Subject: Crop spraying quadcopter for the district spray teams

Dear colleagues,

Our provincial plant protection service will tender for crop spraying quadcopters, 2,000 a year, to be lent to farming cooperatives. Knapsack crews can't enter wet paddies and they breathe the spray. Please design a machine that we can specify and the winning maker can build.

It carries 10 litres (10 kg) of water-based spray and empties a full tank in 5 minutes or less. One battery must give 8 minutes in the air at full weight and still hold a fifth of its charge. We already own the packs: 44.4 V, 16 Ah, 4 kg, 200 x 130 x 90 mm, with QS8 anti-spark plugs.

One person lifts it off the pickup, so it weighs at most 16 kg dry and without battery. For the road it must fit, propellers on, into a space 800 mm square and 700 mm high, and be packed and readied by hand without tools. Our take-off mats are 2.1 m square, and the rotors may not sweep beyond them.

Pilots land on ruts and field banks. Assume a landing at twice the take-off weight, on one side first. The machine works at up to 45 °C in its own drift and is hosed down every evening. The pilot needs a forward picture, and lights that show the machine's outline at dusk.

District workshops have hand tools but no soldering bench. They must be able to change blades, nozzles and motors.

Price counts heavily in the award, though not alone: think of a sound middle-priced machine. Bidders are usually farm equipment makers with machining, press, sheet metal, welding and finishing shops, and regular suppliers of castings, forgings, extrusions, plastic and rubber goods, springs, motors and circuit boards.

Regards,
Equipment Section, Plant Protection Service

## Design

**Weight, rotors and the mat**

I start with weight, since everything follows from it. Machines of this size run to about 12 kg dry, and that is my budget. A first tally of my own pieces comes to 13.8 kg, plus 0.5 kg of wire and hose, so I size for the worse case: 14.3 + 10 + 4 = 28.3 kg, or 278 N. Each rotor then holds 69 N in hover. For gusts and climbing I want about twice that, and set 150 N as one rotor's peak: 4 x 150 / 278 = 2.2.

Large, slow propellers save battery. With 880 mm propellers each disc is 0.61 m², the ideal hover power is 4 x 69^1.5 / √(2 x 1.2 x 0.61) = 1.9 kW, and at about 60 % overall efficiency the pack gives 3,150 W, or 71 A. Four fifths of 16 Ah lasts 12.8 / 71 x 60 = 10.8 minutes. Propellers of 600 mm would make a handier machine, but ideal power rises as the diameter falls: 104 A and 7.4 minutes, which is too short. The mat would allow nearly a metre, but the arms would grow with it and, folded, run into the next arm's hinge.

I put the rotors on a 1,400 mm diagonal. Neighbours stand 990 mm apart, so 110 mm stays free between tips, and the swept width is 990 + 880 = 1,870 mm.

The motor is a bought frameless outrunner, 96 x 16 mm, 100 rpm per volt, driving directly. Hover takes about 26 A x 0.095 N m/A = 2.5 N m, against 3.5 rated. Peak thrust needs 2.5 x 150 / 69 = 5.4 N m, against 7.5 peak. A gearbox would allow a smaller motor, but adds wear and parts.

**Packing a 1.9 m machine into 800 mm**

Arms that pull off would break four power connections and four hoses at every field, so the arms fold. Each turns 135° about an upright pin 326 mm out and 30 mm to one side, and lies along the body like a pinwheel. An acetal clip on the next hinge snaps over its lamp. The blades swing back along the arm. The blades' outer edges then set the footprint, about 695 by 730 mm.

The open joint sees 150 N x 0.374 m = 56 N m at peak thrust. A simple latch leaves play in the pin's ears: 0.1 mm across their 51 mm is 0.7 mm at the rotor. I use a ribbed sleeve instead, M48 x 3, which screws along the arm's ferrule and wedges over a tapered snout. The snout is open on one side to let the ferrule in. There the ferrule carries wedges on the same taper, so the sleeve presses it home. It can close 5 mm further as it wears.

The outer arm is 38.1 x 1 mm aluminium tube. At the ferrule's end it carries 150 N x 297 mm / 1,053 mm³ = 42 MPa. Carbon would save about 45 g an arm, which doesn't earn its price here. The inner stub is an octagonal extrusion, 36 mm across flats with 1.4 mm walls, so it can't turn in its seat. At its outer body bolt it sees 150 N x 560 mm / 1,250 mm³ = 67 MPa, holes deducted. Crush sleeves let the bolts clamp solid metal.

**Keeping water out and heat moving**

A frame of flat plates is cheap, but nightly hosing would then need a separate box for the electronics. I mould the body closed: a ribbed lower shell and an upper frame clamp the four stubs between them, under a canopy on a rubber seal. The liquid manifold sits in a recess outside the bay, so no hose joint can leak onto the boards.

Each motor mount is one A380 die casting that carries motor, speed controller and tube clamp. The controller board presses a silicone pad onto its floor, so the casting sheds the heat into the downwash. Cap and strap close on the tube across a 1 mm gap. Their screws are limited to 1.2 and 0.6 N m, because more would dent the thin tube. A peg in the casting and two rivets at the ferrule keep the rotor upright.

**Tank, battery and spray**

The tank hangs between the legs with the battery on its roof, under the body. HDPE rotational moulding suits 2,000 hollow tanks with deep recesses, and takes the blind threaded inserts in the same shot. Six more inserts sit in the front panel. The tank holds 10.6 L below its filler. Slots under the front knobs of the battery plate take up its shrinkage.

A diaphragm pump of 3.8 L/min feeds four 110-015 flat fan nozzles, one under each rotor where the downwash drives the spray into the crop. At 3 bar each passes 0.59 L/min, so 10 L takes 4.2 minutes. The drop rods sit in rubber sockets and give when a field bank catches them.

**Landing on one skid**

Twice the weight on one skid is 278 N a leg. The legs lean 20°, so at the socket's mouth the bending is 278 N x 156 mm = 43 N m, or 105 MPa in 19.05 x 2 mm tube. The tighter place is at the tank clamp, about 16 mm from the upper rung, in metal softened by the weld, which I rate at about 110 MPa. With a 1.5 mm wall and the clamp's screw in the leg's inner face, the section at its hole would see near 100. So the screw sits on the side of the leg, where bending is nil, and the wall is 2 mm: 278 N x 108 mm / 414 mm³ = 73 MPa, for 0.12 kg more. The tank ties the two sides together and relieves this, but I don't count on it. The die-cast leg sockets pull with just under 500 N on each inboard screw in the shell.

**Blades**

At 8,000 of each hand a year the blades are moulded in PA6-GF30. In hover each pulls about 0.11 kg x 0.2 m x (272 rad/s)² = 1.6 kN. A 12 mm steel bush takes that into hub and top plate, and the pivot screw only clamps. I estimate 37 MPa at the eye's edge in hover and 108 at the unloaded 4,440 rpm, or 139 at the 5,040 rpm of a freshly charged pack (50.4 V). The second figure is close to what moist nylon bears and the third beyond it, so an overspeed test comes before any flight. The controllers also cap the speed at peak thrust's 3,830 rpm, which leaves 37 x 150 / 69 = 80 MPa. The eye still needs more section, to be worked out for moist nylon at 45 °C. The model below has neither that section nor the motor terminals I ask for further on; these two, the margin of the flight fence and the other changes asked for below hold up its release.

**Wiring, building, mending**

Power goes by 16 mm² leads to a distribution board with heavy copper layers and by AWG12 to each arm. The controllers cap their supply at 70 A each, 280 A in all, within the plug's 300 A peak. The board's two power terminals are rated at only 240 A: their supplier must confirm them for such peaks, or the cap must come down to 60 A. The motors' supply has no fuse, since a blown one drops the aircraft. The hoses snake inside the arms to give what the fold takes.

Assembly runs from the lower shell to legs, stubs, upper frame and arms, then boards, tank and canopy, with propellers last. The arm lead is soldered to its controller on the factory bench, so a workshop swaps the whole power unit by its plugs. Only the thin lamp lead, sealed in the mount and threaded through the tube, has to be cut and crimped. A blade comes out after six screws.

**Against the brief**

- 10 L, 10 kg: met, 10.6 L.
- Tank empty in 5 minutes: 4.2 at 3 bar; pressure at the nozzles to be tested.
- 8 minutes with a fifth left: 10.8 estimated; to be tested.
- Existing pack: met. There are 226 mm between knobs and stop, 147 between strap slots and 107 under the flow meter, and the plug is a QS8.
- 16 kg dry: 14.3 by tally, over my own 12 kg budget; to be weighed.
- 800 x 800 x 700 mm: met only once the blades are tied to their arms, about 730 x 695 x 630.
- No tools for packing: met, but each sleeve takes nine turns, and only washer friction holds the folded blades. Nothing locks the rotors either, so on the road the blades can swing out of the 800 mm; a strap that ties them to the arm must be added.
- 2.1 m mat: met, 1.87 m.
- Hard landing: to be tested. The legs have a third in hand on paper; sockets and shell are unproven.
- 45 °C and hosing: missed until the blades' eyes have the section that 45 °C asks for; the rest is to be tested. Bare condensation drains in the belly would be open to a jet from below, so each of the two has a slotted rubber plug: its head stops the jet, and its slot lets water drip out and air in.
- Picture and lights: camera and four tip lamps fitted; visibility to be tested.
- Workshop repair: met for blades and nozzles, missed for motors. A motor is changed only with its mount and controller; the clamp screws need a torque driver, which must be supplied with the machines, and the lamp's lead a crimped joint. The phase leads need screw terminals on the controller board, so that the motor comes off alone; these must be surface-mounted, as pins would pierce the silicone pad and touch the casting. Their place on the board and under its lid has still to be worked out.
- Makers' shops: met. They machine, press and weld the metal parts; castings, extrusions, mouldings, motors and boards come from their suppliers, and pump, camera and flight electronics are bought complete.
- Price: not costed; to be worked out for 2,000 a year before the tender.

One weakness comes with four rotors: if a motor stops, the machine comes down. The flight controller must therefore fence it in over cleared ground, a setting that the model doesn't show yet; the margin for its fall is still to be worked out.

design.py (build123d, millimetres) builds the pieces and their assembly, and ends with product, the parts list, where each made piece names the folder of its shop programs. Its other words: bodies: what moves as one, the first standing still; joins: how the copies of a body hold; joints: a tree, each at 0 in the pose drawn; stops: copies that meet at the end of a range; followers: pushed along until they touch; order: each copy with the way it comes from, and how far; show: about six seconds of the product at work; limbs: a latch, tab or flap that bends as part of its piece; carries: the load of its use; yearly: how many are made in a year; spec: the ratings, loads, sizes and flows of such a product; drives: what moves each axis; tools: tool points with their payload; balances: it walks, flies, swims or balances; harnesses: wires and cables with their ends, holds and runs, cut to length. Part 1 of 4:

FILE: design.py
"""Folding 10 litre crop spraying quadcopter. The nose points to -y; arms 1 to 4 run anticlockwise from the rear right."""
import math
from functools import cache

from build123d import *


X, Y, Z = (1, 0, 0), (0, 1, 0), (0, 0, 1)
NX, NY, NZ = (-1, 0, 0), (0, -1, 0), (0, 0, -1)
BOTH = (1, -1)
CUT = Mode.SUBTRACT
DRAFT, CAST_DRAFT = 0.6, 2.0  # degrees, on mouldings and on die castings
PITCH = {3: 0.5, 4: 0.7, 5: 0.8, 6: 1.0}  # ISO 261 coarse
CLEAR = {3: 3.4, 4: 4.5, 5: 5.5, 6: 6.6}  # ISO 273 medium
WALL_FILLET, THIN_FILLET, RIB_FILLET = 1.5, 1, 0.75  # inside corners of mouldings: between walls of 3, walls of 2, and at the roots of ribs and bosses
WASHER = {4: (9, 0.8), 5: (10, 1), 6: (12, 1.6)}  # captive, under the heads and nuts that bear hardest

# Skeleton
ARM_Z = 515
ARM_ANGLES = (45, 135, 225, 315)
FOLD_R, PIN_Y, FOLD_ANGLE = 326, 30, 135
MOTOR_R = 700
PROP_ANGLES = (-18, -22, 28, -40)
PROP_HANDS = (1, -1, 1, -1)  # 1 turns anticlockwise, seen from above

# Body; heights from the arm plane, rings as (height, inset from the plan)
BODY_SIDE = [(58, -162), (142, -78), (130, -44), (130, 44), (142, 78), (58, 162)]
BODY_PLAN = BODY_SIDE + [(-x, -y) for x, y in BODY_SIDE]
WAIST_X, NOSE_Y = BODY_SIDE[2][0], BODY_SIDE[0][1]
ROOT_R = (BODY_SIDE[0][0] - NOSE_Y) / math.sqrt(2)
BODY_CORNER, BODY_WALL, FLOOR_Z, RIM_Z = 12, 3, -35, 42
SHELL_RINGS = [(FLOOR_Z, 9), (-22, 1), (0, 0)]
SHELL_ROOM = [(FLOOR_Z + BODY_WALL, 10.7), (-21.2, 4), (0, 3)]
FRAME_RINGS = [(0, 0), (RIM_Z, 1.1)]
FRAME_ROOM = [(BODY_WALL, 3.8), (RIM_Z, 3.3)]
CANOPY_RINGS = [(8, -2.2), (45, -1.2), (58, 11.8), (58.3, 14.8), (61.2, 15), (95, 48.8)]  # a ledge runs round its flanks
CANOPY_ROOM = [(8, -0.2), (44.2, 0.8), (56.1, 12.7), (56.5, 16.7), (60.4, 17), (93.6, 50.2)]
CANOPY_WALL, CROWN_R, CROWN_Y, CROWN_Z = 2, 400, 15, 92
CANOPY_DIMPLES = [(s * 49, -149) for s in BOTH]
CANOPY_EDGE = [(-220, 12), (-156, 12), (-131, 29), (220, 29)]  # (y, z) of its lower edge
OPENING = 75  # half the width of the electronics well
FRAME_RIBS, FRAME_RIB_Y, FRAME_RIB_Z = (88, 110, 130), 34, 27
SHELL_RIBS, SHELL_RIB_Y = (88, 120), 19.7
SHELL_TIE, FRAME_TIE = 79, 100  # the low ribs from one stub's seat to the next
BODY_SCREWS = [(sx * x, sy * y) for x, y in ((46, 142), (110, 28)) for sx in BOTH for sy in BOTH]
NUT_SEAT_Z, ARCH_Z, THUMB_Z = -21.5, 21, 35
NOSE_FINS, NOSE_FIN_PITCH = 9, 8
CAMERA_Y, CAMERA_LEAD_Z, CAMERA_SIZE, CAMERA_LAMP_X = -190, 7.5, (96, 32, 29), 34
CAMERA_SCREWS = [(s * 16, CAMERA_Y) for s in BOTH]
BATTERY_GROMMETS, PUMP_GROMMET = [(-68, s * 20) for s in BOTH], (67, 20)
GPS_GROMMET, ANTENNA_GROMMET, CAMERA_GROMMET = (-128, 0, -11), (127.9, 18, 15), (0, NOSE_Y + 1.8, CAMERA_LEAD_Z)
WET_AF, WET_Z, WET_LEAN, WET_HOSE_Z = 84, -13, 15, -18  # the recess in the belly that keeps the manifold outside the electronics bay
MANIFOLD_SCREWS, MANIFOLD_EAR = [(0, s * 21) for s in BOTH], 3.5
DRAINS, DRAIN_D = [(s * 54, 0) for s in BOTH], 8  # for condensation; a slotted plug shields each
METER_Y, METER_SCREW = 105, 19

# Electronics
VOLTS, BOARD_T = 44.4, 1.6
PDB_HALF, PDB_CUT, PDB_Z, PDB_SOCKET_R = 60, 26, -4, 50
TERMINALS, TERMINAL_W, TERMINAL_H, RING_T = [(-28, y) for _, y in BATTERY_GROMMETS], 13, 9, 1.5  # plus and minus
TERMINAL_PINS = (5, 2.54, 1.5)  # each way, pitch, hole
PDB_POSTS = [(sx * 16, sy * 34) for sx in BOTH for sy in BOTH]
STANDOFF_H, LAMINATE_T, FOAM_T = 25, 2, 3
DECK_Z = PDB_Z + BOARD_T + STANDOFF_H
FC_SIZE, FC_Z = (40, 54, 18), DECK_Z + LAMINATE_T + FOAM_T
RADIO_SIZE, RADIO_Y = (62, 40, 16), -106
PMU_SIZE, PMU_Y = (54, 34, 14), 118

# Arm stub and fold; the fold's pieces have their origin on the arm's axis beside the pin
STUB_AF, STUB_CHAMFER, STUB_WALL = 36, 9, 1.4
STUB_R0, STUB_END = 85, -7
STUB_LENGTH = FOLD_R + STUB_END - STUB_R0
STUB_BOLTS = (100, 140)
CRUSH_D, CRUSH_BORE, CRUSH_LENGTH = 6.35, 4.35, STUB_AF - STUB_WALL
BUNG_LEAD, BUNG_HOSE, BUNG_LENGTH, LEAD_BORE = (8.2, 6), (7, -8), 5, 9.6
HINGE_BOLTS, HINGE_BOLT_Y = (-58, -28), 23.5
SOCKET_X, SOCKET_D, FLANGE_D = -68, 45, 51
SNOUT_X, SNOUT_D = (12, 36), (50.4, 48.4)  # the taper that the sleeve closes over
THREAD_X, SLEEVE_THREAD, SLEEVE_PITCH, SLEEVE_TURNS = (39, 69), 48, 3, 15  # M48x3
FERRULE_X, FERRULE_D, FERRULE_TAIL_D = (-3, 77), 42, 44  # the crests of the sleeve's thread pass over the tail
WEDGE_X, WEDGE_Z = (15.5, 33.5), 18.5  # the ferrule's share of the snout's taper
WEDGE_GROOVES, WEDGE_GROOVE_W, WEDGE_PITCH, RIVET_LAND = 3, 3, 5, 4  # they core the wedges out, on both sides of the rivets' flat
RIVET_X, RIVET_D, RIVET_SEAT, RIVET_GRIP = (20, 29), 4, 21.2, 3.5
SLEEVE_X, SLEEVE_THREAD_X, SLEEVE_D, SLEEVE_RIBS = (17, 70), 42.5, 54.4, 24  # it can close 5 further, to take up scatter and wear
EAR_Z, PIN_D, BRIDGE_X = 25.5, 6, 8
EAR_RELIEF = (16, 22.6, 1)  # length, floor, and the rise that lets the mould's halves shut at 3.5 degrees
CLIP_SCREW, CLIP_SEAT_Y, CLIP_FOOT_T, CLIP_GRIP_X = (-8, 13), -26, 3.5, 40
CLIP_W, CLIP_T, CLIP_LIP, CLIP_FOOT_X, CLIP_GIVE = 14, 4, (-11, 17.9), (-13, 5), 6
TUBE_D, TUBE_WALL = 38.1, 1
MAST_R, MAST_D, MAST_WALL, MAST_Z = 203, 9.525, 1, (22, 96)
WHIP_R, WHIP_Y, WHIP_Z = 210, -70, 12
COLLAR_W, COLLAR_WALL, SLIT, PINCH_T, LUG_T, WHIP_ARM_T = 16, 3.2, 2, 4, 4.5, 5

# Motor mount; origin where the rotor's axis meets the arm's
TUBE_END = -22
TUBE_LENGTH = MOTOR_R + TUBE_END - FOLD_R
MOUNT_X, MOUNT_Y, MOUNT_Z, MOUNT_UNDER, SPLIT = (-55, 30), 23.5, 23, 19.4, 0.5
CAP_Z, CAP_EAR = -38, 7
GRIP_X, CAP_EAR_R = -42, 4.8
CLAMP_SCREWS = [(x, s * 27.5) for x in (GRIP_X, 14) for s in BOTH]
CAP_CHEEK_Y = 18.6  # inside the cap, a cheek backs each rear ear and bears on the tube
CAP_DRAINS, CAP_DRAIN_D = [(x, 11.5) for x in (-41.5, 11.5)], 3  # one on each side of the inner saddle, beside the rod socket
ESC_X, ESC_Y, ESC_TOP, LID_WALL = (-176, -57), 26, 41, 2
STRAP_X, STRAP_Y, STRAP_W, STRAP_EAR = -172, 25, 10, 6
STRAP_T, STRAP_SWELL = 2.6, 1.8  # the band thickens from its crown toward the ears
LID_SCREWS = [(x, s * 19) for x in (-157, -63.5) for s in BOTH]
ESC_BOARD_X, ESC_BOARD, PAD_T, ESC_BOSS = -107, (76, 45), 1, 0.8  # the bosses leave the pad squeezed by a fifth
ESC_HOLES = [(sx * 34, sy * 18.5) for sx in BOTH for sy in BOTH]
LEAD_X, HOSE_X, TUBE_HOLE_D, KEY_X, KEY_D = -156, -104, 20, -38, 5
LEAD_HOLE_D, LEAD_SLOPE, LEAD_EXIT_Z, LAMP_LEAD_Y = 24, 45, 20.5, 8.2  # the arm lead's plug passes the hole
PHASE_Z, PHASE_PITCH, PHASE_BORE = 28, 7, 4.4  # each bore grips a lead of 4.6
LID_GASKET_T, LID_GASKET_W, LID_LIFT, LID_SEAT = 1.5, 3, 1, 3.5  # the lid stands on its bosses and squeezes the gasket by a third
MOTOR_SCREWS = [(sx * 15, sy * 15) for sx in BOTH for sy in BOTH]
LAMP_D, LAMP_Z, LAMP_X, LENS_X, LAMP_NECK_D = 42, -5, (31, 48), 55, 22
LENS_FACETS = [(0, 1), (7, 6), (14, 12)]  # rings of (radius, count)
LAMP_KEY_X, LAMP_KEY_D = 28, 3
LAMP_BOARD_X, LAMP_BOARD_D, LAMP_SCREW_Y = 41, 35, 13.5

# Motor and propeller
MOTOR_D, CARRIER_TOP, BELL_Z = 108, 36, (57, 65)
STATOR_D, STATOR_BORE, STATOR_Z, SLOTS, POLES = 96, 34, (38, 54), 36, 42
RING_Z, RING_BORE = 37, 102
BEARING, BEARING_Z = (12, 28, 8), (25, 45)  # 6001
JOURNAL_D, HOUSING_D = 11.99, 27.98  # g6 and N7: the bell lifts out, the bearings stay
SHAFT_SEAT_D, PILOT_D, RETAINER_D = 16, 20, 24
HUB_W, HUB_T, PIVOT_X, PILLAR_X = 28, 10, 37, (10.5, 20)
HUB_SCREWS = [(sx * 15, sy * 9) for sx in BOTH for sy in BOTH]
ROOT_T, ROOT_W, WASHER_D, WASHER_T, HUB_PLATE_T = 12, 32, 24, 1, 3.04
BUSH_D, BUSH_BORE, BUSH_SPIGOT = 12, 6.1, (9, 2)  # a spigot (diameter, length) at each end
SPIGOT_D, SPIGOT_SEAT = BUSH_SPIGOT[0] - 0.04, BUSH_SPIGOT[1] + 0.3
SPRING_GAP = 0.9  # the working height of the wave spring that gives the pivot its friction
HUB_GAP = ROOT_T + 2 * WASHER_T + SPRING_GAP
SEAT_Z = -ROOT_T / 2 - WASHER_T - SPRING_GAP  # the hub's face, from the blade plane
BLADE_Z = BELL_Z[1] + HUB_T - SEAT_Z
BLADE_FOLD, BLADE_STOP = 90, 100
# From the pivot: span, leading edge, chord, thickness, pitch angle
BLADE_ROWS = [(14, 14.5, 29, 11.4, 0), (34, 15, 34, 6, 6), (58, 19, 47, 6, 14), (86, 25, 65, 5.9, 17), (116, 28, 73, 5.8, 16.5), (155, 27, 68, 5.7, 13.5),
              (205, 24, 58, 5.4, 11), (260, 20, 48, 4.8, 9), (315, 16, 39, 4, 7.5), (365, 11, 30, 3, 6.5), (403, 4, 19, 1.8, 6)]
FLUTE_W, FLUTE_PITCH, FLUTE_WEB, FLUTE_X = 2.4, 7, 3.6, (7, 30)

# Drop nozzle
ROD_X, ROD_D, ROD_Z, ROD_BORE = -16, 12.7, (-60, -143), 6.2
ROD_FLANGE_T, ROD_SCREW, INLET_Z, INLET_KNEE, INLET_ANGLE, INLET_LENGTH = 5, 18, -91, 18, 45, 28
BRANCH_D, BRANCH_LENGTH, INLET_THREAD, INLET_THREAD_L = 12, 11, 6, 6.5  # M6
NOZZLE_THREAD, SPIGOT_H, NOZZLE_H = 10, 14, 45  # M10x1

# Landing gear; a leg's frame has z up the leg from the skid and x outward
SKID_X, SKID_HALF, FOOT_D, FOOT_LENGTH = 281, 239, 28, 54
FOOT_GROOVES, FOOT_GROOVE_PITCH = 4, 9.5
LEG_Y, LEG_LEAN, LEG_D, LEG_WALL, SKID_WALL, RUNG_D, RUNG_WALL = 67, 20, 19.05, 2, 1.5, 15.875, 1.2
LEG_SIN, LEG_COS = math.sin(math.radians(LEG_LEAN)), math.cos(math.radians(LEG_LEAN))
LEG_TOP = (ARM_Z + FLOOR_Z - FOOT_D / 2) / LEG_COS
LEG_TOP_X = SKID_X - LEG_TOP * LEG_SIN
LEG_S, RUNG_S, LEG_BOLT_S, TANK_CLAMP_S, PLUG_S = (11.5, 487), (177, 292), 468, 316, 412
TEE_D, TEE_HALF, TEE_H, TEE_SEAT = 24, 18, 34, 12.5
TEE_SCREWS, KEY_SCREW_SEAT = (0, 24), 13
LEG_SCREWS = [(x, s * y) for x, y in ((0, 19.5), (-24, 12)) for s in BOTH]  # from the top of the leg's axis
LEG_RIBS, LEG_RIB_Z, LEG_BOSS_D, LEG_BOSS_H = (50, LEG_Y), -10, 9.6, 8.5
LEG_SOCKET_D, LEG_BORE, LEG_FLANGE_T, LEG_BOLT_SEAT = 26, 19.2, 5, 13.2
PLUG_X, PLUG_Y, PLUG_SCREW = 19, 30, 12
PLUG_SLOT, PLUG_SLOT_Z, SHUT_OFF = 13.8, -17.2, 3.5  # the holder's slot at its floor; below the parting its sides lean as the mould's halves do

# Tank; heights from the floor. It is widest at its belt
TANK_WALL, TANK_CORNER, TANK_TOP, TANK_BOTTOM = 3, 18, 349, 190
TANK_BELT, TANK_BROW = 260, ((0, -142, TANK_TOP), (0, -0.4, 1))
TANK_SIDE = [(0, -206), (122, -206), (178, -135), (178, 108), (62, 236), (0, 236)]  # the rear
TANK_LEANS = [(16, 62, 11), (20, 56, 8), (12, 60, 0), (16, 36, 0), (8, 40, 0)]  # of each side above and below the belt, and how far its cheek hangs under that
CHIN = Plane((0, TANK_SIDE[0][1], TANK_BELT), x_dir=X, z_dir=Vector(NY).rotate(Axis.X, TANK_LEANS[0][1]))  # the hollow between the cheeks
BROW_NOTCH = (16, 4, -152)  # width, depth, the y at which it begins
WAIST_HALF, WAIST_GAP = 82, 17
TAB_Y, TAB_END = 22, 30  # from the leg to the screw in its tank clamp, and to the end of that tab
PANEL = Plane((0, -189, 292), x_dir=X, z_dir=(0, -1, 0.28))
PANEL_INSERTS = [(s * x, v) for x, v in ((34, 25), (40, 0), (34, -24)) for s in BOTH]
FILLER_Y, FILLER_Z, FILLER_D, SUMP_D = 180, 300, 60, 40  # 10.6 L lie under the filler's neck
NECK_H, NECK_PITCH, STRAINER_SEAT = 16, 2, 8  # M60x2 and M40x2
BEAD = (0.5, 0.6)  # width of its crest, height
BREATHER_D, BREATHER_STEM, VENT_D, VENT_R = 14, 3, 1.6, 4
SUMP_Z = TANK_BOTTOM - NECK_H
INSERT_D, INSERT_L, INSERT_WAIST = 8, 11, (6.8, 3, 7)  # the waist (diameter, from, to) that the wall flows into
PLATE_HALF, PLATE_Y, PLATE_TAB, VENT_X = 97, (-129, 110), (36, -146), 33
STOP_Y, STOP_SIZE, STOP_BEVEL = 112, (48, 12, 10), 15  # 226 mm lie clear between the knobs and the stop
PLATE_KNOBS, PLATE_SCREWS = [(s * 9, -128) for s in BOTH], [(s * 16, STOP_Y) for s in BOTH]
PLATE_HOLE_D, KNOB_SLOT_LENGTH = 4.8, 11  # ISO 273 coarse at the stop; slots under the knobs take up the tank's shrinkage
STRAP_ROWS, STRAP_SLOT_X, CHANNEL = (-92, -12, 68), (76, 86), (38, 8)  # the channels (width, depth) take the battery straps under the plate
WEBBING = (25, 1.5)
PUMP_Y, PUMP_DROP, PUMP_PORT, DAMPER_H, PUMP_PLATE_T = 108, 28, 39, 8, 1.9
PUMP_Z = TANK_BOTTOM - DAMPER_H - PUMP_PLATE_T
DAMPERS = [(x, y) for x in (-34, 44) for y in (-42, 42)]
PUMP_SCREWS = [(x, y) for x in (24, 64) for y in (-31, 31)]


# Features that many pieces share

def outline(points, r=0.0):
    """A polygon, with corners of radius r."""
    if sum(a[0] * b[1] - a[1] * b[0] for a, b in zip(points, [*points[1:], points[0]])) < 0:
        points = points[::-1]
    with BuildSketch() as s:
        Polygon(*points, align=None)
        if r:
            fillet(s.vertices(), r)
    return s.sketch


def oblong(x0, x1, y0, y1, r=0.0):
    return outline([(x0, y0), (x1, y0), (x1, y1), (x0, y1)], r)


def mirrored(half):
    """A whole outline from its +x half."""
    return [*half, *((-x, y) for x, y in half[::-1])]


def octagon(across, corner):
    a = across / 2
    return mirrored([(a - corner, -a), (a, corner - a), (a, a - corner), (a - corner, a)])


def inset(points, by):
    """An anticlockwise polygon with each side moved inward."""
    moved = []
    for a, b, c in zip([points[-1], *points], points, [*points[1:], points[0]]):
        n, m = (Vector(p[1] - q[1], q[0] - p[0]).normalized() for p, q in ((a, b), (b, c)))
        corner = Vector(b) + (n + m) * (by / (1 + n.dot(m)))
        moved.append((corner.X, corner.Y))
    return moved


def body_rings(rings, corner=BODY_CORNER):
    return [Pos(0, 0, z) * outline(inset(BODY_PLAN, by), corner) for z, by in rings]


def turned(profile, axis=Axis.Z, mode=Mode.ADD):
    """Revolves (radius, place along the axis) points about Z or X."""
    section = Plane.XZ * outline(profile) if axis == Axis.Z else outline([(s, r) for r, s in profile])
    revolve(section.faces(), axis, mode=mode)


def peg(at, way, d, length, draft=0.0, mode=Mode.ADD):
    """A round boss or hole at a point, or at each of a list: d across where it starts, it narrows by its draft."""
    with Locations(*(Plane(spot, z_dir=way) for spot in (at if isinstance(at, list) else [at]))):
        foot = (Align.CENTER, Align.CENTER, Align.MIN)
        if draft:
            Cone(d / 2, d / 2 - length * math.tan(math.radians(draft)), length, align=foot, mode=mode)
        else:
            Cylinder(d / 2, length, align=foot, mode=mode)


def pad(x0, x1, y0, y1, z0, z1, draft=0.0, r=0.0, at=Location(), mode=Mode.ADD):
    """A rib, block or pocket at a place, or at each of a list: of the given size at z0, it narrows toward z1 by its draft."""
    e = abs(z1 - z0) * math.tan(math.radians(draft))
    with BuildPart() as block:
        root = Pos(0, 0, z0) * oblong(x0, x1, y0, y1, r)
        if draft:
            loft([root, Pos(0, 0, z1) * oblong(x0 + e, x1 - e, y0 + e, y1 - e, r and r - e)], ruled=True)
        else:
            extrude(root, z1 - z0)
    with Locations(at):
        add(block.part, mode=mode)


def rooted_bosses(places, z, d, height):
    """Upright bosses on a floor at z, each with a radius at its root."""
    with BuildPart() as boss:
        peg((0, 0, 0), NZ, d + 3 * RIB_FILLET, 1)
        peg((0, 0, 0), Z, d, height, 1)
        fillet(boss.edges().filter_by(GeomType.CIRCLE).sort_by(SortBy.RADIUS)[1], RIB_FILLET)
    return [Pos(x, y, z) * boss.part for x, y in places]


def sharp_edges(solid):
    """The outside edges of a solid; where it is cut from a piece, they leave inside corners."""
    sides = {}
    for face in solid.faces():
        for edge in face.edges():
            sides.setdefault(edge, []).append(face.normal_at(edge @ 0.5))
    return ShapeList(edge for edge, normals in sides.items() if normals[0].get_signed_angle(normals[-1], edge % 0.5) > 15)


def drafted(sketch, height, angle):
    """Extrudes a sketch both ways from the parting plane, with draft."""
    with BuildPart() as block:
        extrude(sketch, height / 2)
        draft(block.faces() - block.faces().filter_by(Axis.Z), Plane.XY, angle)
        mirror(about=Plane.XY)
    add(block.part)


def thread_stock(d, pitch, wide, narrow, axis=Axis.Z):
    """The drafted stock in which an inside thread is cut after moulding."""
    r = (d - pitch) / 2 - 0.2
    turned([(r, wide), (d / 2 + 0.5, wide), (d / 2 + 0.5, narrow), (r - 0.4, narrow)], axis)


def level(spots, z):
    return [(x, y, z) for x, y in spots]


def turns(count, first=0):
    return [Rot(0, 0, first + k * 360 / count) for k in range(count)]


def hole(at, along, d, depth, thread=0, ream=False):
    """A drilled hole; with thread, it is tapped M d so deep."""
    return dict(at=tuple(at), along=tuple(along), d=d, depth=depth, thread=thread, ream=ream)


def drilled(holes):
    bores = [(h, h["d"] - (PITCH[h["d"]] if h["thread"] else 0), h["depth"]) for h in holes]
    bores += [(h, h["d"], h["thread"]) for h in holes if h["thread"]]
    add([Solid.make_cylinder(d / 2, depth, Plane(h["at"], z_dir=h["along"])) for h, d, depth in bores], mode=CUT)


# Body

def stub_seats(side):
    """The half octagons in which the stubs lie, above (1) or below (-1) the arm plane."""
    a, b = STUB_AF / 2, STUB_AF / 2 - STUB_CHAMFER
    section = outline(mirrored([(a + 0.25, -side), (a + 0.05, side * b), (b + 0.05, side * a)]))
    extrude([arm * Plane.YZ.offset(STUB_R0 - 5).location * section.face() for arm in SPOKES], ROOT_R - STUB_R0 + 10, mode=CUT)


SPOKES = [Rot(0, 0, angle) for angle in ARM_ANGLES]
STUB_BOLT_SPOTS = [tuple((arm * Pos(r, 0)).position)[:2] for arm in SPOKES for r in STUB_BOLTS]
METER_SCREWS = [(0, METER_Y + s * METER_SCREW) for s in BOTH]
LEG_SCREW_SPOTS = [(sx * (LEG_TOP_X + x), sx * (sy * LEG_Y + y)) for sx in BOTH for sy in BOTH for x, y in LEG_SCREWS]
WET_SLOPE = math.tan(math.radians(WET_LEAN))
WET_PORTS = [arm * Pos(WET_AF / 2 - (WET_HOSE_Z - FLOOR_Z) * WET_SLOPE, 0, WET_HOSE_Z) * Rot(0, 90 - WET_LEAN, 0) * Pos(0, 0, BODY_WALL / 2) for arm in SPOKES]
SHELL_HOLES = [hole(Vector(GPS_GROMMET) - (3, 0, 0), X, 5, 9), *(hole((at * Pos(0, 0, 3)).position, -Plane(at).z_dir, 9, 6) for at in WET_PORTS)]


def wet_recess(wall):
    rows = [(z, WET_AF - 2 * (z - FLOOR_Z) * WET_SLOPE + 2 * wall * math.hypot(1, WET_SLOPE)) for z in (FLOOR_Z, WET_Z + wall)]
    return [Pos(0, 0, z) * outline(octagon(af, af * (1 - math.sqrt(0.5))), 4 + wall) for z, af in rows]


def quarter_room(rings):
    """The rear right quarter of the room inside a body moulding."""
    loft(body_rings(rings, BODY_CORNER - BODY_WALL), ruled=True)
    pad(0, -NOSE_Y, 0, -NOSE_Y, FLOOR_Z, RIM_Z + 1, mode=Mode.INTERSECT)


def room_corners(room, low, high):
    """The inside corners that such a quarter leaves between two heights."""
    return [edge for edge in sharp_edges(room.part).filter_by_position(Axis.Z, low, high) if min(edge.center().X, edge.center().Y) > 0.1]


@cache
def make_lower_shell(machined=True):
    floor, arm, aside, boss = FLOOR_Z + BODY_WALL, SPOKES[0], SHELL_RIB_Y * math.sqrt(2), LEG_BOSS_D / 2
    with BuildPart() as room:  # less its ribs, saddles and bosses
        quarter_room(SHELL_ROOM)
        fillet(room_corners(room, floor + 1, -1), 2 * BODY_WALL)
        loft(wet_recess(BODY_WALL), ruled=True, mode=CUT)
        fillet(room_corners(room, FLOOR_Z, floor + 1), WALL_FILLET)
        pad(SHELL_RIBS[0] - 1.3, ROOT_R, -1.3, 1.3, floor, -1, DRAFT, at=[arm * Pos(0, s * SHELL_RIB_Y) for s in BOTH], mode=CUT)
        pad(-1.3, 1.3, -SHELL_RIB_Y, SHELL_RIB_Y, floor, LEG_RIB_Z, DRAFT, at=[arm * Pos(r, 0) for r in SHELL_RIBS], mode=CUT)
        for y in LEG_RIBS:  # they lead each leg's moment into the stub's rib and the side wall
            pad(y + aside, BODY_SIDE[1][0], -1.2, 1.2, floor, LEG_RIB_Z, DRAFT, at=Pos(0, y), mode=CUT)
        pad(-1.1, 1.1, -1, LEG_RIBS[0], floor, floor + 8, DRAFT, at=Pos(SHELL_TIE, 0), mode=CUT)
        pad(-1, SHELL_TIE - aside, -1.1, 1.1, floor, floor + 8, DRAFT, at=Pos(0, SHELL_TIE), mode=CUT)
        peg(level(STUB_BOLT_SPOTS, floor), Z, 18, -STUB_AF / 2 - floor, 1, CUT)
        peg(level(BODY_SCREWS, floor), Z, 9.6, -floor, 1, CUT)
        *free, in_fork = LEG_SCREW_SPOTS[:4]  # one of the leg's bosses fills the fork of two ribs
        peg(level(free, floor), Z, LEG_BOSS_D, LEG_BOSS_H, 1, CUT)
        loft([Pos(0, 0, z) * outline([(LEG_RIBS[0] + aside, LEG_RIBS[0]), (x, LEG_RIBS[0]), (x, x - aside)])
              for z, x in ((floor, in_fork[0] + boss + 0.2), (floor + LEG_BOSS_H, in_fork[0] + boss))], ruled=True, mode=CUT)
        fillet(room_corners(room, FLOOR_Z, LEG_RIB_Z - 0.1), RIB_FILLET)
        peg(level(PDB_POSTS, WET_Z), Z, 8.4, PDB_Z - WET_Z, 1, CUT)
        mirror(about=Plane.XZ)
        mirror(about=Plane.YZ)
        add(rooted_bosses(METER_SCREWS, floor, 7, 7) + rooted_bosses(MANIFOLD_SCREWS, WET_Z + BODY_WALL, 6.5, 5), mode=CUT)
    with BuildPart() as p:
        loft(body_rings(SHELL_RINGS), ruled=True)
        pad(-1.5, 1.5, NOSE_Y + 1.2, NOSE_Y + 11, -21, FLOOR_Z + 1, 2, at=GridLocations(NOSE_FIN_PITCH, 0, NOSE_FINS, 1).locations)
        stub_seats(-1)
        with BuildPart(mode=CUT) as nut_pockets:
            peg(level(STUB_BOLT_SPOTS, FLOOR_Z), Z, 13, NUT_SEAT_Z - FLOOR_Z, 1)
            fillet(nut_pockets.edges().group_by(Axis.Z)[-1], WALL_FILLET)
        with BuildPart(mode=CUT) as recess:
            loft(wet_recess(0), ruled=True)
            fillet(recess.edges().group_by(Axis.Z)[-1], RIB_FILLET)
        peg(level(BODY_SCREWS, FLOOR_Z), Z, 5.4, 21, 1, CUT)
        peg(level(BODY_SCREWS, 0), NZ, 2.95, 12, DRAFT, CUT)
        cored = [(STUB_BOLT_SPOTS, NUT_SEAT_Z, CLEAR[4], 5), (PDB_POSTS, PDB_Z - 6.5, 4, 6.5), (METER_SCREWS, FLOOR_Z, 2.3, 8), (MANIFOLD_SCREWS, WET_Z, 2.3, 6.6),
                 (LEG_SCREW_SPOTS, FLOOR_Z, 5, 9.5), (BATTERY_GROMMETS, FLOOR_Z, 11, BODY_WALL), ([PUMP_GROMMET], FLOOR_Z, 7, BODY_WALL),
                 ([(0, METER_Y)], FLOOR_Z, 12.5, BODY_WALL), (DRAINS, FLOOR_Z, DRAIN_D, BODY_WALL)]
        drilled([hole(spot, Z, d, depth) for spots, z, d, depth in cored for spot in level(spots, z)])
        if machined:
            drilled(SHELL_HOLES)
        add(room.part, mode=CUT)
    return p.part


FRAME_HOLES = [hole(Vector(ANTENNA_GROMMET) + (3, 0, 0), NX, 7, 9), hole(Vector(CAMERA_GROMMET) - (0, 3, 0), Y, 5, 8),
               *(hole((s * WAIST_X, 0, THUMB_Z), (-s, 0, 0), 5, 11) for s in BOTH)]
WELL = octagon(2 * OPENING, 2 * OPENING - STUB_R0 * math.sqrt(2))


@cache
def make_upper_frame(machined=True):
    arm = SPOKES[0]
    with BuildPart() as room:  # less its arches and ribs
        quarter_room(FRAME_ROOM)
        arch = outline(mirrored([(ARCH_Z + 0.5, 0), (ARCH_Z, 10.3), (10.3, ARCH_Z)])).face()
        extrude(arm * Plane.YZ.offset(STUB_R0 - 3).location * arch, ROOT_R - STUB_R0 + 3, mode=CUT)
        pad(FRAME_RIBS[0] - 1.2, ROOT_R, -1.2, 1.2, 0, FRAME_RIB_Z, DRAFT, at=[arm * Pos(0, s * FRAME_RIB_Y) for s in BOTH], mode=CUT)
        pad(-1.2, 1.2, -FRAME_RIB_Y, FRAME_RIB_Y, 0, FRAME_RIB_Z, DRAFT, at=[arm * Pos(r, 0) for r in FRAME_RIBS], mode=CUT)
        pad(-1.1, 1.1, -1, FRAME_TIE - FRAME_RIB_Y * math.sqrt(2), 0, 10, DRAFT, at=Pos(FRAME_TIE, 0), mode=CUT)
        pad(WAIST_X - 7.3, WAIST_X, -4.5, 4.5, 0, RIM_Z - 2, DRAFT, mode=CUT)
        fillet(room_corners(room, 0, RIM_Z - 3), WALL_FILLET)
        mirror(about=Plane.XZ)
        mirror(about=Plane.YZ)
    with BuildPart() as p:
        loft(body_rings(FRAME_RINGS), ruled=True)
        pad(-26, 26, CAMERA_Y - 10, NOSE_Y + 10, 0, BODY_WALL, 2, 6)  # the camera's shelf
        loft([outline(WELL, 8), Pos(0, 0, 30) * outline(inset(WELL, -0.5), 8)], ruled=True, mode=CUT)
        stub_seats(1)
        pad(WAIST_X - 5.4, WAIST_X - 2.2, -2.4, 2.4, 0, 26, DRAFT, 1, at=turns(2), mode=CUT)
        cored = [(STUB_BOLT_SPOTS, CLEAR[4], ARCH_Z), (BODY_SCREWS, 3.9, BODY_WALL), (CAMERA_SCREWS, CLEAR[3], BODY_WALL)]
        drilled([hole(spot, Z, d, depth) for spots, d, depth in cored for spot in level(spots, 0)])
        if machined:
            drilled(FRAME_HOLES)
        add(room.part, mode=CUT)
    return p.part


def canopy_form(rings, under):
    """Steep facets on the body's plan, topped by a spherical crown."""
    with BuildPart() as p:
        loft(body_rings(rings, BODY_CORNER - under), ruled=True)
        fillet(p.edges().filter_by_position(Axis.Z, rings[3][0] - 0.01, rings[3][0] + 0.01), THIN_FILLET + under)  # the ledge's corner
        if under:
            fillet(sharp_edges(p.part).filter_by_position(Axis.Z, rings[0][0] + 1, rings[-1][0] - 1), THIN_FILLET)
        with Locations((0, CROWN_Y, CROWN_Z - CROWN_R)):
            Sphere(CROWN_R - under, rotation=(0, 90, 0), mode=Mode.INTERSECT)
    return p.part


CANOPY_HOLES = [hole((s * (WAIST_X + 3), 0, THUMB_Z), (-s, 0, 0), CLEAR[4], 7) for s in BOTH]


@cache
def make_canopy(machined=True):
    with BuildPart() as p:
        add(canopy_form(CANOPY_RINGS, 0))
        add(canopy_form(CANOPY_ROOM, CANOPY_WALL), mode=CUT)
        extrude(Plane.YZ * outline([*CANOPY_EDGE, (CANOPY_EDGE[-1][0], 0), (CANOPY_EDGE[0][0], 0)]), 200, both=True, mode=CUT)
        for x, y in CANOPY_DIMPLES:
            out = Vector(x, y - CROWN_Y, math.sqrt(CROWN_R ** 2 - x ** 2 - (y - CROWN_Y) ** 2))
            peg(out * (1 - 0.6 / CROWN_R) + (0, CROWN_Y, CROWN_Z - CROWN_R), out, 3, 1, -45, CUT)
        if machined:
            drilled(CANOPY_HOLES)
    return p.part


@cache
def make_canopy_seal():  # its lip places it on the frame's rim, and the canopy squeezes it by a fifth
    with BuildPart() as p:
        loft(body_rings([(RIM_Z, 1.2), (RIM_Z + 3.4, 1.25), (RIM_Z + 4.2, 2)]), ruled=True)
        loft(body_rings([(RIM_Z - 1.8, FRAME_ROOM[1][1]), (RIM_Z, FRAME_ROOM[1][1] - 0.05)], BODY_CORNER - BODY_WALL), ruled=True)
        loft(body_rings([(RIM_Z - 1.8, 5.6), (RIM_Z + 4.2, 5.5)], BODY_CORNER - BODY_WALL), ruled=True, mode=CUT)
    return p.part


@cache
def make_thumb_screw():
    with BuildPart() as p:
        turned([(0, -8), (1.5, -8), (2, -7.5), (2, 0), (7.5, 0), (8, 0.5), (8, 5), (7, 6), (0, 6)])
        with PolarLocations(8.4, 16):
            Cylinder(1, 14, mode=CUT)
    return p.part


@cache
def make_controller_plate():
    with BuildPart() as p:
        with BuildSketch():
            RectangleRounded(46, 80, 6)
            with Locations(*PDB_POSTS):
                Circle(CLEAR[3] / 2, mode=CUT)
        extrude(amount=LAMINATE_T)
    return p.part


@cache
def make_controller_pad():
    with BuildPart() as p:
        with BuildSketch():
            RectangleRounded(FC_SIZE[0] - 2, FC_SIZE[1] - 2, 3)
        extrude(amount=FOAM_T)
    return p.part


@cache
def make_distribution_board():
    with BuildPart() as p:
        extrude(outline(octagon(2 * PDB_HALF, PDB_CUT)), BOARD_T)
        with Locations(*PDB_POSTS):
            Hole(1.6)
        rows, pitch, d = TERMINAL_PINS
        with Locations(*TERMINALS), GridLocations(pitch, pitch, rows, rows):
            Hole(d / 2)
    return p.part


# Arm and fold

STUB_OUTSIDE = octagon(STUB_AF, STUB_CHAMFER)
STUB_INSIDE = inset(STUB_OUTSIDE, STUB_WALL)
CROSS_BOLTS = [*(Plane((r - STUB_R0, 0, STUB_AF / 2), z_dir=NZ) for r in STUB_BOLTS), *(Plane((FOLD_R + x - STUB_R0, -STUB_AF / 2, 0), z_dir=Y) for x in HINGE_BOLTS)]
STUB_HOLES = [h for at in CROSS_BOLTS for h in (hole(at.origin, at.z_dir, 4.2, STUB_AF + 2), hole(at.origin, at.z_dir, CRUSH_D - 0.05, 6, ream=True))]


@cache
def make_stub():
    with BuildPart() as p:
        with BuildSketch(Plane.YZ):
            add(outline(STUB_OUTSIDE))
            add(outline(STUB_INSIDE), mode=CUT)
        extrude(amount=STUB_LENGTH)
        drilled(STUB_HOLES)
    return p.part


@cache
def make_crush_sleeve():  # pressed through one wall of the stub onto the other, so that its bolt clamps solid metal
    return spacer(CRUSH_BORE, CRUSH_D, CRUSH_LENGTH)


@cache
def make_root_collar():
    with BuildPart() as p:
        turned([(0, 0), (26, 0), (25.8, 4), (24.5, 5), (23.5, 5), (23.2, 10), (22, 11), (0, 11)], Axis.X)
        extrude(Plane.YZ * outline(inset(STUB_OUTSIDE, 0.4)), 11, mode=CUT)
    return p.part


@cache
def make_stub_bung():  # it shuts the stub against spray and grips the arm lead, which goes in by a slit that the stub squeezes shut
    with BuildPart() as p:
        extrude(Plane.YZ * outline(inset(STUB_OUTSIDE, 0.2)), -1.5)
        loft([Plane.YZ.offset(x) * outline(inset(STUB_INSIDE, by)) for x, by in ((0, -0.35), (BUNG_LENGTH - 1, -0.3), (BUNG_LENGTH, 0.4))], ruled=True)
        peg((-1.5, *BUNG_LEAD), X, LEAD_BORE, BUNG_LENGTH + 1.5, mode=CUT)
        pad(-2, BUNG_LENGTH, BUNG_LEAD[0], STUB_AF / 2, BUNG_LEAD[1] - 0.6, BUNG_LEAD[1] + 0.6, mode=CUT)
        peg((-1.5, *BUNG_HOSE), X, 6.4, BUNG_LENGTH + 1.5, mode=CUT)
    return p.part


PIN_HOLE = [hole((0, PIN_Y, EAR_Z + 1), NZ, PIN_D, 2 * EAR_Z + 5, ream=True)]
TROUGH_END = Plane((FERRULE_X[0], -FERRULE_D / 2, 0), z_dir=(1, math.tan(math.radians(DRAFT)), 0))
HINGE_HOLES = [*PIN_HOLE, *(hole((x, -HINGE_BOLT_Y, 0), Y, 4.2, 2 * HINGE_BOLT_Y + 1) for x in HINGE_BOLTS)]


def ear_relief(side):
    """The wedge that cores out the root of the upper (1) or lower (-1) ear; it narrows on every side."""
    length, z, rise = EAR_RELIEF
    with BuildPart() as p:
        loft([Plane.XZ.offset(-y) * outline([(x, side * (z + h)) for x, h in ((e - 14, e), (-9, e), (-1 - 3 * e, 4 - e / 2), (-1 - 3 * e, 10 - e), (e - 14, 10 - e))])
              for y, e in ((0, 0), (length, rise))], ruled=True)
    return p.part


@cache
def make_hinge_body(machined=True):
    bore = FERRULE_D / 2 + 0.1
    mouth = outline([(0, -bore), (45, -bore - 0.45), (45, bore + 0.45), (0, bore)])
    bridge = Plane((-BRIDGE_X, PIN_Y, 0), z_dir=TROUGH_END.z_dir)
    with BuildPart() as trough:  # into which the ferrule swings
        with BuildSketch(Plane.YZ.offset(FERRULE_X[0] - 1)):
            Circle(bore)
            add(mouth)
        extrude(amount=50)
        split(bisect_by=TROUGH_END)
    with BuildPart() as recess:  # for the ferrule's cheeks
        with BuildSketch(Plane.YZ.offset(-BRIDGE_X - 1)):
            add(mouth)
        extrude(amount=7)
        split(bisect_by=bridge)
        fillet(recess.faces().sort_by(Axis.X)[0].edges().sort_by(Axis.Y)[1:3], WALL_FILLET)  # between the ears and their bridge
        with BuildPart(mode=CUT) as rim:  # of the socket, on which the ferrule's end bears
            peg(bridge.origin, -bridge.z_dir, 120, 2)
            peg((-BRIDGE_X - 1, 0, 0), X, 2 * bore + 1.2, 7)
            fillet(rim.edges().filter_by(GeomType.ELLIPSE), WALL_FILLET)
    with BuildPart() as p:
        turned([(0, SOCKET_X), (SOCKET_D / 2 - 0.6, SOCKET_X), (SOCKET_D / 2, SOCKET_X + 1), (SOCKET_D / 2, -8.8), (FLANGE_D / 2, -2.8), (FLANGE_D / 2, SNOUT_X[0] - 0.5),
                (SNOUT_D[0] / 2, SNOUT_X[0]), (SNOUT_D[1] / 2, SNOUT_X[1]), (bore + 0.5, SNOUT_X[1] + 1), (0, SNOUT_X[1] + 1)], Axis.X)
        pad(-11.5, 11, -EAR_Z - 0.3, EAR_Z + 0.3, 0, PIN_Y + 9, DRAFT, at=Rot(-90, 0, 0))  # two ears and their bridge
        fillet([e for e in p.edges().filter_by_position(Axis.X, -12, -11) if abs(math.hypot((e @ 0.5).Y, (e @ 0.5).Z) - SOCKET_D / 2) < 0.1], WALL_FILLET)
        extrude(outline([(4, PIN_Y + 9.1), (12, PIN_Y + 9.1), (12, PIN_Y + 1)]), EAR_Z + 1, both=True, mode=CUT)
        for s in BOTH:
            add(ear_relief(s), mode=CUT)
            peg([(x, s * 19, 0) for x in HINGE_BOLTS], (0, s, 0), 10, HINGE_BOLT_Y - 19, 3)
            peg((CLIP_SCREW[0], -16, s * CLIP_SCREW[1]), NY, 7.4, -CLIP_SEAT_Y - 16, 1)
        add([trough.part, recess.part], mode=CUT)
        pad(SNOUT_X[0] - 0.7, 45, 8, 30, -30, 30, mode=CUT)
        seat = octagon(STUB_AF, STUB_CHAMFER - 0.3)  # its bevels stand back, so that its rounded corners clear the stub's
        loft([Plane.YZ.offset(x) * outline(inset(seat, -gap), WALL_FILLET) for x, gap in ((SOCKET_X, 0.6), (STUB_END, 0.03))], ruled=True, mode=CUT)
        crest = outline(mirrored([(0.3, STUB_AF / 2), (1.3, STUB_AF / 2 + 0.8)]))  # crush ribs take up the socket's draft
        rib = loft([Pos(x, 0, gap) * (Plane.YZ * crest) for x, gap in ((SOCKET_X + 1, 0.06), (STUB_END, -0.04))], ruled=True, mode=Mode.PRIVATE)
        with Locations(*(Rot(90 * k, 0, 0) * Pos(0, s * 6) for k in range(4) for s in BOTH)):
            add(rib)
        turned([(0, STUB_END - 1), (16.4, STUB_END - 1), (16.2, FERRULE_X[0] + 1), (0, FERRULE_X[0] + 1)], Axis.X, CUT)
        peg([(CLIP_SCREW[0], CLIP_SEAT_Y, s * CLIP_SCREW[1]) for s in BOTH], Y, 2.3, 7.5, mode=CUT)
        if machined:
            drilled(HINGE_HOLES)
    return p.part


def taper_r(x):
    return (SNOUT_D[0] + (SNOUT_D[1] - SNOUT_D[0]) * (x - SNOUT_X[0]) / (SNOUT_X[1] - SNOUT_X[0])) / 2


RIVET_HOLES = [hole((x, RIVET_SEAT, 0), NY, RIVET_D + 0.1, 6) for x in RIVET_X]  # they clock the tube, and so the rotor's axis, to the hinge pin
FERRULE_HOLES = PIN_HOLE + RIVET_HOLES


@cache
def make_ferrule(machined=True):
    r, tail = FERRULE_D / 2, FERRULE_TAIL_D / 2
    with BuildPart() as cheeks:  # they swing clear of the bridge: the clip ends the fold
        with BuildSketch():
            with Locations((0, PIN_Y)):
                Circle(7.5)
            add(outline([(FERRULE_X[0], 0), (11, 0), (10.6, PIN_Y - 5), (6.6, PIN_Y + 3), (FERRULE_X[0], PIN_Y)]))
            add(outline([(-7.5, PIN_Y), (-7.5, PIN_Y - 2), (FERRULE_X[0], PIN_Y - 7.2), (0, PIN_Y)]))
        extrude(amount=r, both=True)
        extrude([(Plane.YZ.offset(-10) * outline([(0, s * 16.2), (40, s * 16.7), (40, s * (r - 0.45)), (0, s * (r - 0.05))])).face() for s in BOTH], 25, mode=Mode.INTERSECT)
    with BuildPart() as wedges:  # on the snout's open side: the sleeve rides up them and presses the ferrule home
        turned([(0, WEDGE_X[0]), *((taper_r(x), x) for x in WEDGE_X), (0, WEDGE_X[1])], Axis.X)
        pad(*WEDGE_X, -WEDGE_Z, WEDGE_Z, 0, 30, 1, at=Rot(-90, 0, 0), mode=Mode.INTERSECT)
        pad(0, THREAD_X[0], -RIVET_LAND - 1, RIVET_LAND + 1, RIVET_SEAT, 30, -3, at=Rot(-90, 0, 0), mode=CUT)
        grooves = [Pos(sum(WEDGE_X) / 2, 0) * at * Rot(-90, 0, 0) for at in GridLocations(WEDGE_PITCH, 0, WEDGE_GROOVES, 1).locations]
        for s in BOTH:
            pad(-WEDGE_GROOVE_W / 2, WEDGE_GROOVE_W / 2, *sorted((s * RIVET_LAND, s * r)), 30, 0, 1, at=grooves, mode=CUT)
    with BuildPart() as p:
        turned([(0, FERRULE_X[0]), (r - 0.8, FERRULE_X[0]), (r, FERRULE_X[0] + 0.8), (r, THREAD_X[0] - 1.5), (SLEEVE_THREAD / 2, THREAD_X[0]),
                (SLEEVE_THREAD / 2, THREAD_X[1]), (tail, THREAD_X[1] + 2), (tail, FERRULE_X[1] - 0.5), (tail - 0.5, FERRULE_X[1]), (0, FERRULE_X[1])], Axis.X)
        add([cheeks.part, wedges.part])
        turned([(0, -4), (17.4, -4), (17.5, 0), (TUBE_D / 2 + 0.03, 0), (TUBE_D / 2 + 0.65, FERRULE_X[1]), (0, FERRULE_X[1])], Axis.X, CUT)
        crest = outline(mirrored([(0.3, TUBE_D / 2), (1.3, TUBE_D / 2 + 0.8)]))  # crush ribs centre the tube in its glue
        rib = loft([Pos(x, 0, gap) * (Plane.YZ * crest) for x, gap in ((0, -0.04), (FERRULE_X[1] - 1, 0.04))], ruled=True, mode=Mode.PRIVATE)
        with Locations(*(Rot(60 * k, 0, 0) for k in range(6))):
            add(rib)
        if machined:
            drilled(FERRULE_HOLES)
    return p.part


@cache
def make_lock_sleeve(machined=True):
    x0, x1 = SLEEVE_X
    r = SLEEVE_D / 2
    with BuildPart() as p:
        turned([(taper_r(x0), x0), (r, x0), (r - 0.6, x1 - 5), (r - 1.8, x1), (SLEEVE_THREAD / 2, x1), (SLEEVE_THREAD / 2, SLEEVE_THREAD_X), (SNOUT_D[1] / 2, SNOUT_X[1])], Axis.X)
        rib = loft([Plane.YZ.offset(x) * oblong(top - 1.9, top, -half, half) for x, top, half in ((x0, r + 0.7, 1.6), (62, r + 0.1, 1.1))], ruled=True, mode=Mode.PRIVATE)
        with Locations(*(Rot((k + 0.5) * 360 / SLEEVE_RIBS, 0, 0) for k in range(SLEEVE_RIBS))):
            add(rib)
        if not machined:
            thread_stock(SLEEVE_THREAD, SLEEVE_PITCH, SLEEVE_THREAD_X, x1, Axis.X)
    return p.part


@cache
def make_hinge_pin():
    with BuildPart() as p:
        turned([(0, 4.5), (4.5, 4.5), (5, 4), (5, 0), (PIN_D / 2 - 0.02, 0), (PIN_D / 2 - 0.02, -50), (2.5, -50), (2.5, -59), (2, -59.5), (0, -59.5)])
        with BuildSketch(Plane.XY.offset(2)):
            RegularPolygon(1.5, 6, major_radius=False)
        extrude(amount=3, mode=CUT)
    return p.part


# Where the lamp of the arm before this one lies when it is folded, in this fold's frame
PARKED = Pos(-FOLD_R, 0, 0) * Rot(0, 0, -90) * Pos(FOLD_R, PIN_Y, 0) * Rot(0, 0, FOLD_ANGLE) * Pos(MOTOR_R - FOLD_R + CLIP_GRIP_X, -PIN_Y, LAMP_Z)
CLIP_HOLES = [hole((CLIP_SCREW[0], CLIP_SEAT_Y, s * CLIP_SCREW[1]), NY, 3.2, CLIP_FOOT_T + 1.5) for s in BOTH]


@cache
def make_arm_clip(machined=True):  # its jaws hold a folded arm against its own weight, and the upper one spreads clear of the motor
    foot = CLIP_SEAT_Y - CLIP_FOOT_T
    with BuildPart() as p:
        with BuildSketch(Plane(PARKED * Plane.YZ.location)):
            Circle(LAMP_D / 2 + CLIP_T)
            Circle(LAMP_D / 2, mode=CUT)
            add(outline([(0, 11), CLIP_LIP, (-30, 30), (-30, -30), (CLIP_LIP[0], -CLIP_LIP[1]), (0, -11)]), mode=CUT)
        extrude(amount=CLIP_W / 2, both=True)
        extrude(Plane.XZ.offset(-CLIP_SEAT_Y) * oblong(*CLIP_FOOT_X, -18, 18), CLIP_FOOT_T)
        back = [tuple((PARKED * Pos(s * (CLIP_W / 2 - 0.5), LAMP_D / 2 + CLIP_T - 0.4)).position)[:2] for s in BOTH]
        with BuildPart():  # the web, thickest where the mould parts
            extrude(Pos(0, 0, LAMP_Z) * outline([*((x, foot) for x in CLIP_FOOT_X), *back]), CLIP_T, both=True)
            extrude(PARKED * (Plane.XZ * outline([(0, -1.9), (20, -1.5), (20, 1.5), (0, 1.9), (-20, 1.5), (-20, -1.5)])), 60, both=True, mode=Mode.INTERSECT)
        if machined:
            drilled(CLIP_HOLES)
    return p.part


TUBE_HOLES = [hole((MOTOR_R - FOLD_R + x, 0, s * TUBE_D / 2), (0, 0, -s), d, 10) for x, s, d in ((LEAD_X, 1, LEAD_HOLE_D), (HOSE_X, -1, TUBE_HOLE_D), (KEY_X, 1, KEY_D + 0.2))] + RIVET_HOLES


@cache
def make_arm_tube():
    with BuildPart() as p:
        with BuildSketch(Plane.YZ):
            Circle(TUBE_D / 2)
            Circle(TUBE_D / 2 - TUBE_WALL, mode=CUT)
        extrude(amount=TUBE_LENGTH)
        drilled(TUBE_HOLES)
    return p.part


# Motor mount, speed controller and lamp

EAR_FEET = dict(zip((x for x, _ in CLAMP_SCREWS[::2]), (SPLIT, -SPLIT)))  # the rear ears stay open to grip the tube, the front ones meet the cap
MOUNT_HOLES = [*(hole((x, y, EAR_FEET[x]), Z, 4, 14, thread=11) for x, y in CLAMP_SCREWS), *(hole((STRAP_X, s * STRAP_Y, SPLIT), Z, 3, 12, thread=9) for s in BOTH),
               *(hole((x, y, MOUNT_Z), NZ, CLEAR[4], 6) for x, y in MOTOR_SCREWS), *(hole((x, y, MOUNT_Z), NZ, 3, 7.5, thread=5.5) for x, y in LID_SCREWS),
               *(hole((ESC_BOARD_X + x, y, MOUNT_Z + ESC_BOSS), NZ, 3, 7.8, thread=5.8) for x, y in ESC_HOLES), hole((0, 0, MOUNT_Z), NZ, RETAINER_D, 13, ream=True)]

@cache
def make_motor_mount(machined=True):
    x0, x1 = MOUNT_X
    with BuildPart() as p:
        pad(*ESC_X, -ESC_Y, ESC_Y, MOUNT_Z, 11, CAST_DRAFT, 6)
        pad(STRAP_X + 3.5, ESC_X[1] - 2.6, 2.6 - ESC_Y, ESC_Y - 2.6, MOUNT_UNDER, 10, -3, 3, mode=CUT)
        pad(ESC_X[1] - 2, x0 + 2, -18, 18, MOUNT_Z, 11, CAST_DRAFT)
        pad(x0 - 0.6, x1 + 0.6, -MOUNT_Y - 0.6, MOUNT_Y + 0.6, MOUNT_Z, SPLIT, 1.5, 5)
        pad(STRAP_X - 3, STRAP_X + 3, -STRAP_Y, STRAP_Y, MOUNT_Z, SPLIT, CAST_DRAFT)
        for x, y in CLAMP_SCREWS[::2]:
            pad(x - 4.7, x + 4.7, -y - 4.7, y + 4.7, MOUNT_Z, EAR_FEET[x], 1.5, 4.5)
        for s in BOTH:
            peg((STRAP_X, s * STRAP_Y, MOUNT_Z), NZ, 8.6, MOUNT_Z - SPLIT, 1.5)
        for a, b in ((x0 + 4, TUBE_END - 7), (TUBE_END - 2, x1 - 4)):
            pad(a, b, 3.2 - MOUNT_Y, MOUNT_Y - 3.2, MOUNT_UNDER, -1, -2.2, 2, mode=CUT)
        peg((ESC_X[0] - 1, 0, 0), X, TUBE_D, TUBE_END - ESC_X[0] + 1, mode=CUT)
        peg((x1 - 6, 0, 0), X, LAMP_NECK_D, 8, mode=CUT)
        peg((KEY_X, 0, MOUNT_UNDER), NZ, KEY_D, 2.5, 3)  # clocks the mount on the tube
        peg((LAMP_KEY_X, 0, LAMP_NECK_D / 2 + 0.5), NZ, LAMP_KEY_D, 2.4, 3)  # and the lamp in the mount
        peg((LEAD_X, 0, MOUNT_UNDER - 1), Z, LEAD_HOLE_D - 0.3, 6, 3, CUT)
        peg([(ESC_BOARD_X + x, y, MOUNT_Z) for x, y in ESC_HOLES], Z, 6.6, ESC_BOSS, 10)
        if machined:
            drilled(MOUNT_HOLES)
    return p.part


CAP_ROWS = [(-SPLIT, *MOUNT_X, MOUNT_Y), (-23, MOUNT_X[0] + 1, MOUNT_X[1] - 1, MOUNT_Y - 1.5), (CAP_Z, ROD_X - 29, ROD_X + 31, 15)]  # z, x from, x to, half width
CAP_HOLES = [*(hole((x, y, -SPLIT), NZ, CLEAR[4], CAP_EAR + 2) for x, y in CLAMP_SCREWS), *(hole((ROD_X + s * ROD_SCREW, 0, CAP_Z), Z, 4, 10, thread=8) for s in BOTH),
             *(hole((x, y, CAP_Z), Z, CAP_DRAIN_D, 7) for x, y in CAP_DRAINS)]


def cap_sections(wall):
    rows = [*CAP_ROWS[:-1], (CAP_Z + wall, *CAP_ROWS[-1][1:])]
    return [Pos(0, 0, z) * oblong(a + wall, b - wall, wall - w, w - wall, 5 - wall) for z, a, b, w in rows]


@cache
def make_mount_cap(machined=True):
    with BuildPart() as room:
        loft(cap_sections(2.6), ruled=True)
        pad(TUBE_END - 6.5, TUBE_END - 2, -30, 30, CAP_Z, -8, CAST_DRAFT, mode=CUT)
        for s in BOTH:
            peg((ROD_X + s * ROD_SCREW, 0, CAP_Z), Z, 8.6, 6, 3, CUT)
        pad(-CAP_EAR_R, CAP_EAR_R, CAP_CHEEK_Y, MOUNT_Y, -SPLIT, CAP_Z, -CAST_DRAFT, at=[Pos(GRIP_X, 0) * turn for turn in turns(2)], mode=CUT)
    with BuildPart() as p:
        loft(cap_sections(0), ruled=True)
        for x, y in CLAMP_SCREWS[::2]:
            pad(x - CAP_EAR_R, x + CAP_EAR_R, -y - CAP_EAR_R, y + CAP_EAR_R, -SPLIT, -SPLIT - CAP_EAR, CAST_DRAFT, 4.6)
        for x in (-29, -19, -9, 1):  # cooling ribs
            loft([Pos(0, 0, z) * oblong(x - t, x + t, -w, w) for z, t, w in ((-SPLIT, 1.8, MOUNT_Y + 3), (-26, 1.1, MOUNT_Y + 0.5), (CAP_Z + 2, 0.8, 15))], ruled=True)
        add(room.part, mode=CUT)
        peg((MOUNT_X[0] - 1, 0, 0), X, TUBE_D, TUBE_END - MOUNT_X[0] + 1, mode=CUT)
        peg((MOUNT_X[1] - 6, 0, 0), X, LAMP_NECK_D, 8, mode=CUT)
        if machined:
            drilled(CAP_HOLES)
    return p.part


STRAP_HOLES = [hole((0, s * STRAP_Y, -SPLIT), NZ, CLEAR[3], STRAP_EAR + 2) for s in BOTH]


@cache
def make_tube_strap(machined=True):
    r, rim, w = TUBE_D / 2, TUBE_D / 2 + STRAP_T + STRAP_SWELL, STRAP_W / 2
    with BuildPart() as band:
        turned([(0, -w), (r, -w), (rim, 0.6 - w), (rim, w - 0.6), (r, w), (0, w)], Axis.X)
    with BuildPart() as p:
        add(Pos(0, 0, STRAP_SWELL) * band.part)
        split(bisect_by=Plane.XY.offset(-SPLIT), keep=Keep.BOTTOM)
        pad(0.8 - w, w - 0.8, -STRAP_Y - 4.2, STRAP_Y + 4.2, -SPLIT, -SPLIT - STRAP_EAR, 3, 4)
        peg((-w, 0, 0), X, TUBE_D, STRAP_W, mode=CUT)
        if machined:
            drilled(STRAP_HOLES)
    return p.part


LID_Z, GLAND_X = MOUNT_Z + LID_LIFT, ESC_X[1] - LID_WALL - 0.4


def lid_sections(wall):
    rows = [(LID_Z, 0), (ESC_TOP - 6 - wall / 4, 0.4), (ESC_TOP - 2 - wall * 0.6, 2), (ESC_TOP - wall, 5.5 - wall * 0.6)]
    return [Pos(0, 0, z) * oblong(ESC_X[0] + e + wall, ESC_X[1] - e - wall, e + wall - ESC_Y, ESC_Y - e - wall, 6 - wall) for z, e in rows]


GLAND_SECTION = mirrored([(12.6, LID_Z), (11, PHASE_Z + 4.4)])  # the lid's notch


@cache
def make_esc_lid():
    with BuildPart() as room:
        loft(lid_sections(LID_WALL), ruled=True)
        fillet(sharp_edges(room.part).filter_by_position(Axis.Z, LID_Z + 1, ESC_TOP), LID_WALL)
        for x, y in LID_SCREWS:
            pad(x - 4.9, x + (4.9 if x < ESC_BOARD_X else 10), *sorted((y - math.copysign(4.9, y), y * 1.6)), ESC_TOP, LID_Z, DRAFT, 3, mode=CUT)
        fillet(sharp_edges(room.part).filter_by_position(Axis.Z, LID_Z + 1, ESC_TOP), THIN_FILLET)
    with BuildPart() as p:
        loft(lid_sections(0), ruled=True)
        add(room.part, mode=CUT)
        extrude(Plane.YZ.offset(ESC_X[1] - 4) * outline(GLAND_SECTION), 5, mode=CUT)
        peg(level(LID_SCREWS, LID_Z), NZ, 5.8, LID_LIFT)
        peg(level(LID_SCREWS, MOUNT_Z + LID_SEAT), Z, 6.2, ESC_TOP - MOUNT_Z, -DRAFT, CUT)
        peg(level(LID_SCREWS, MOUNT_Z), Z, CLEAR[3], LID_SEAT, mode=CUT)
    return p.part


LID_GASKET = (ESC_X[1] - ESC_X[0], 2 * ESC_Y, 6)  # length, width, corner radius


@cache
def make_lid_gasket():  # closed-cell foam, unbroken all round
    with BuildPart() as p:
        with BuildSketch():
            RectangleRounded(*LID_GASKET)
            offset(amount=-LID_GASKET_W, mode=CUT)
        extrude(amount=LID_GASKET_T)
    return p.part


@cache
def make_phase_gland():  # the lid's tapered notch squeezes it onto the gasket and round each lead
    with BuildPart() as p:
        extrude(Plane.YZ * outline(inset(GLAND_SECTION, -0.4)), 4)
        extrude(Plane.YZ * outline(inset(GLAND_SECTION, -1.2)), -1.5)
        split(bisect_by=Plane.XY.offset(LID_Z))
        peg([(-1.5, k * PHASE_PITCH, PHASE_Z) for k in (-1, 0, 1)], X, PHASE_BORE, 5.5, mode=CUT)
    return p.part


LEAD_GROMMET_ARCH = TUBE_D - 2 * TUBE_WALL - 2.6
LEAD_EXIT = Plane((0, 0, LEAD_EXIT_Z), z_dir=Vector(X).rotate(Axis.Y, -LEAD_SLOPE))


@cache
def make_lead_grommet():  # a plug, squeezed into the mount's floor and standing in the tube's hole; sealant fills its bores round the leads
    r = LEAD_HOLE_D / 2
    with BuildPart() as p:
        turned([(0, 13), (r - 0.5, 13), (r, 14), (r, MOUNT_Z - 0.6), (r - 0.5, MOUNT_Z), (0, MOUNT_Z)])
        peg((-r, 0, 0), X, LEAD_GROMMET_ARCH, 2 * r, mode=CUT)
        peg(LEAD_EXIT.offset(-15).origin, LEAD_EXIT.z_dir, LEAD_BORE, 30, mode=CUT)
        peg((0, LAMP_LEAD_Y, 0), Z, 1.9, TUBE_D, mode=CUT)
    return p.part


@cache
def make_esc_board():
    with BuildPart() as p:
        with BuildSketch():
            Rectangle(*ESC_BOARD)
            with Locations(*ESC_HOLES):
                Circle(1.6, mode=CUT)
        extrude(amount=BOARD_T)
    return p.part


PAD_CORNER = [(ESC_BOARD[0] / 2, ESC_HOLES[0][1] - 3.4), (ESC_HOLES[0][0] - 3.4, ESC_HOLES[0][1] - 3.4), (ESC_HOLES[0][0] - 3.4, ESC_BOARD[1] / 2)]
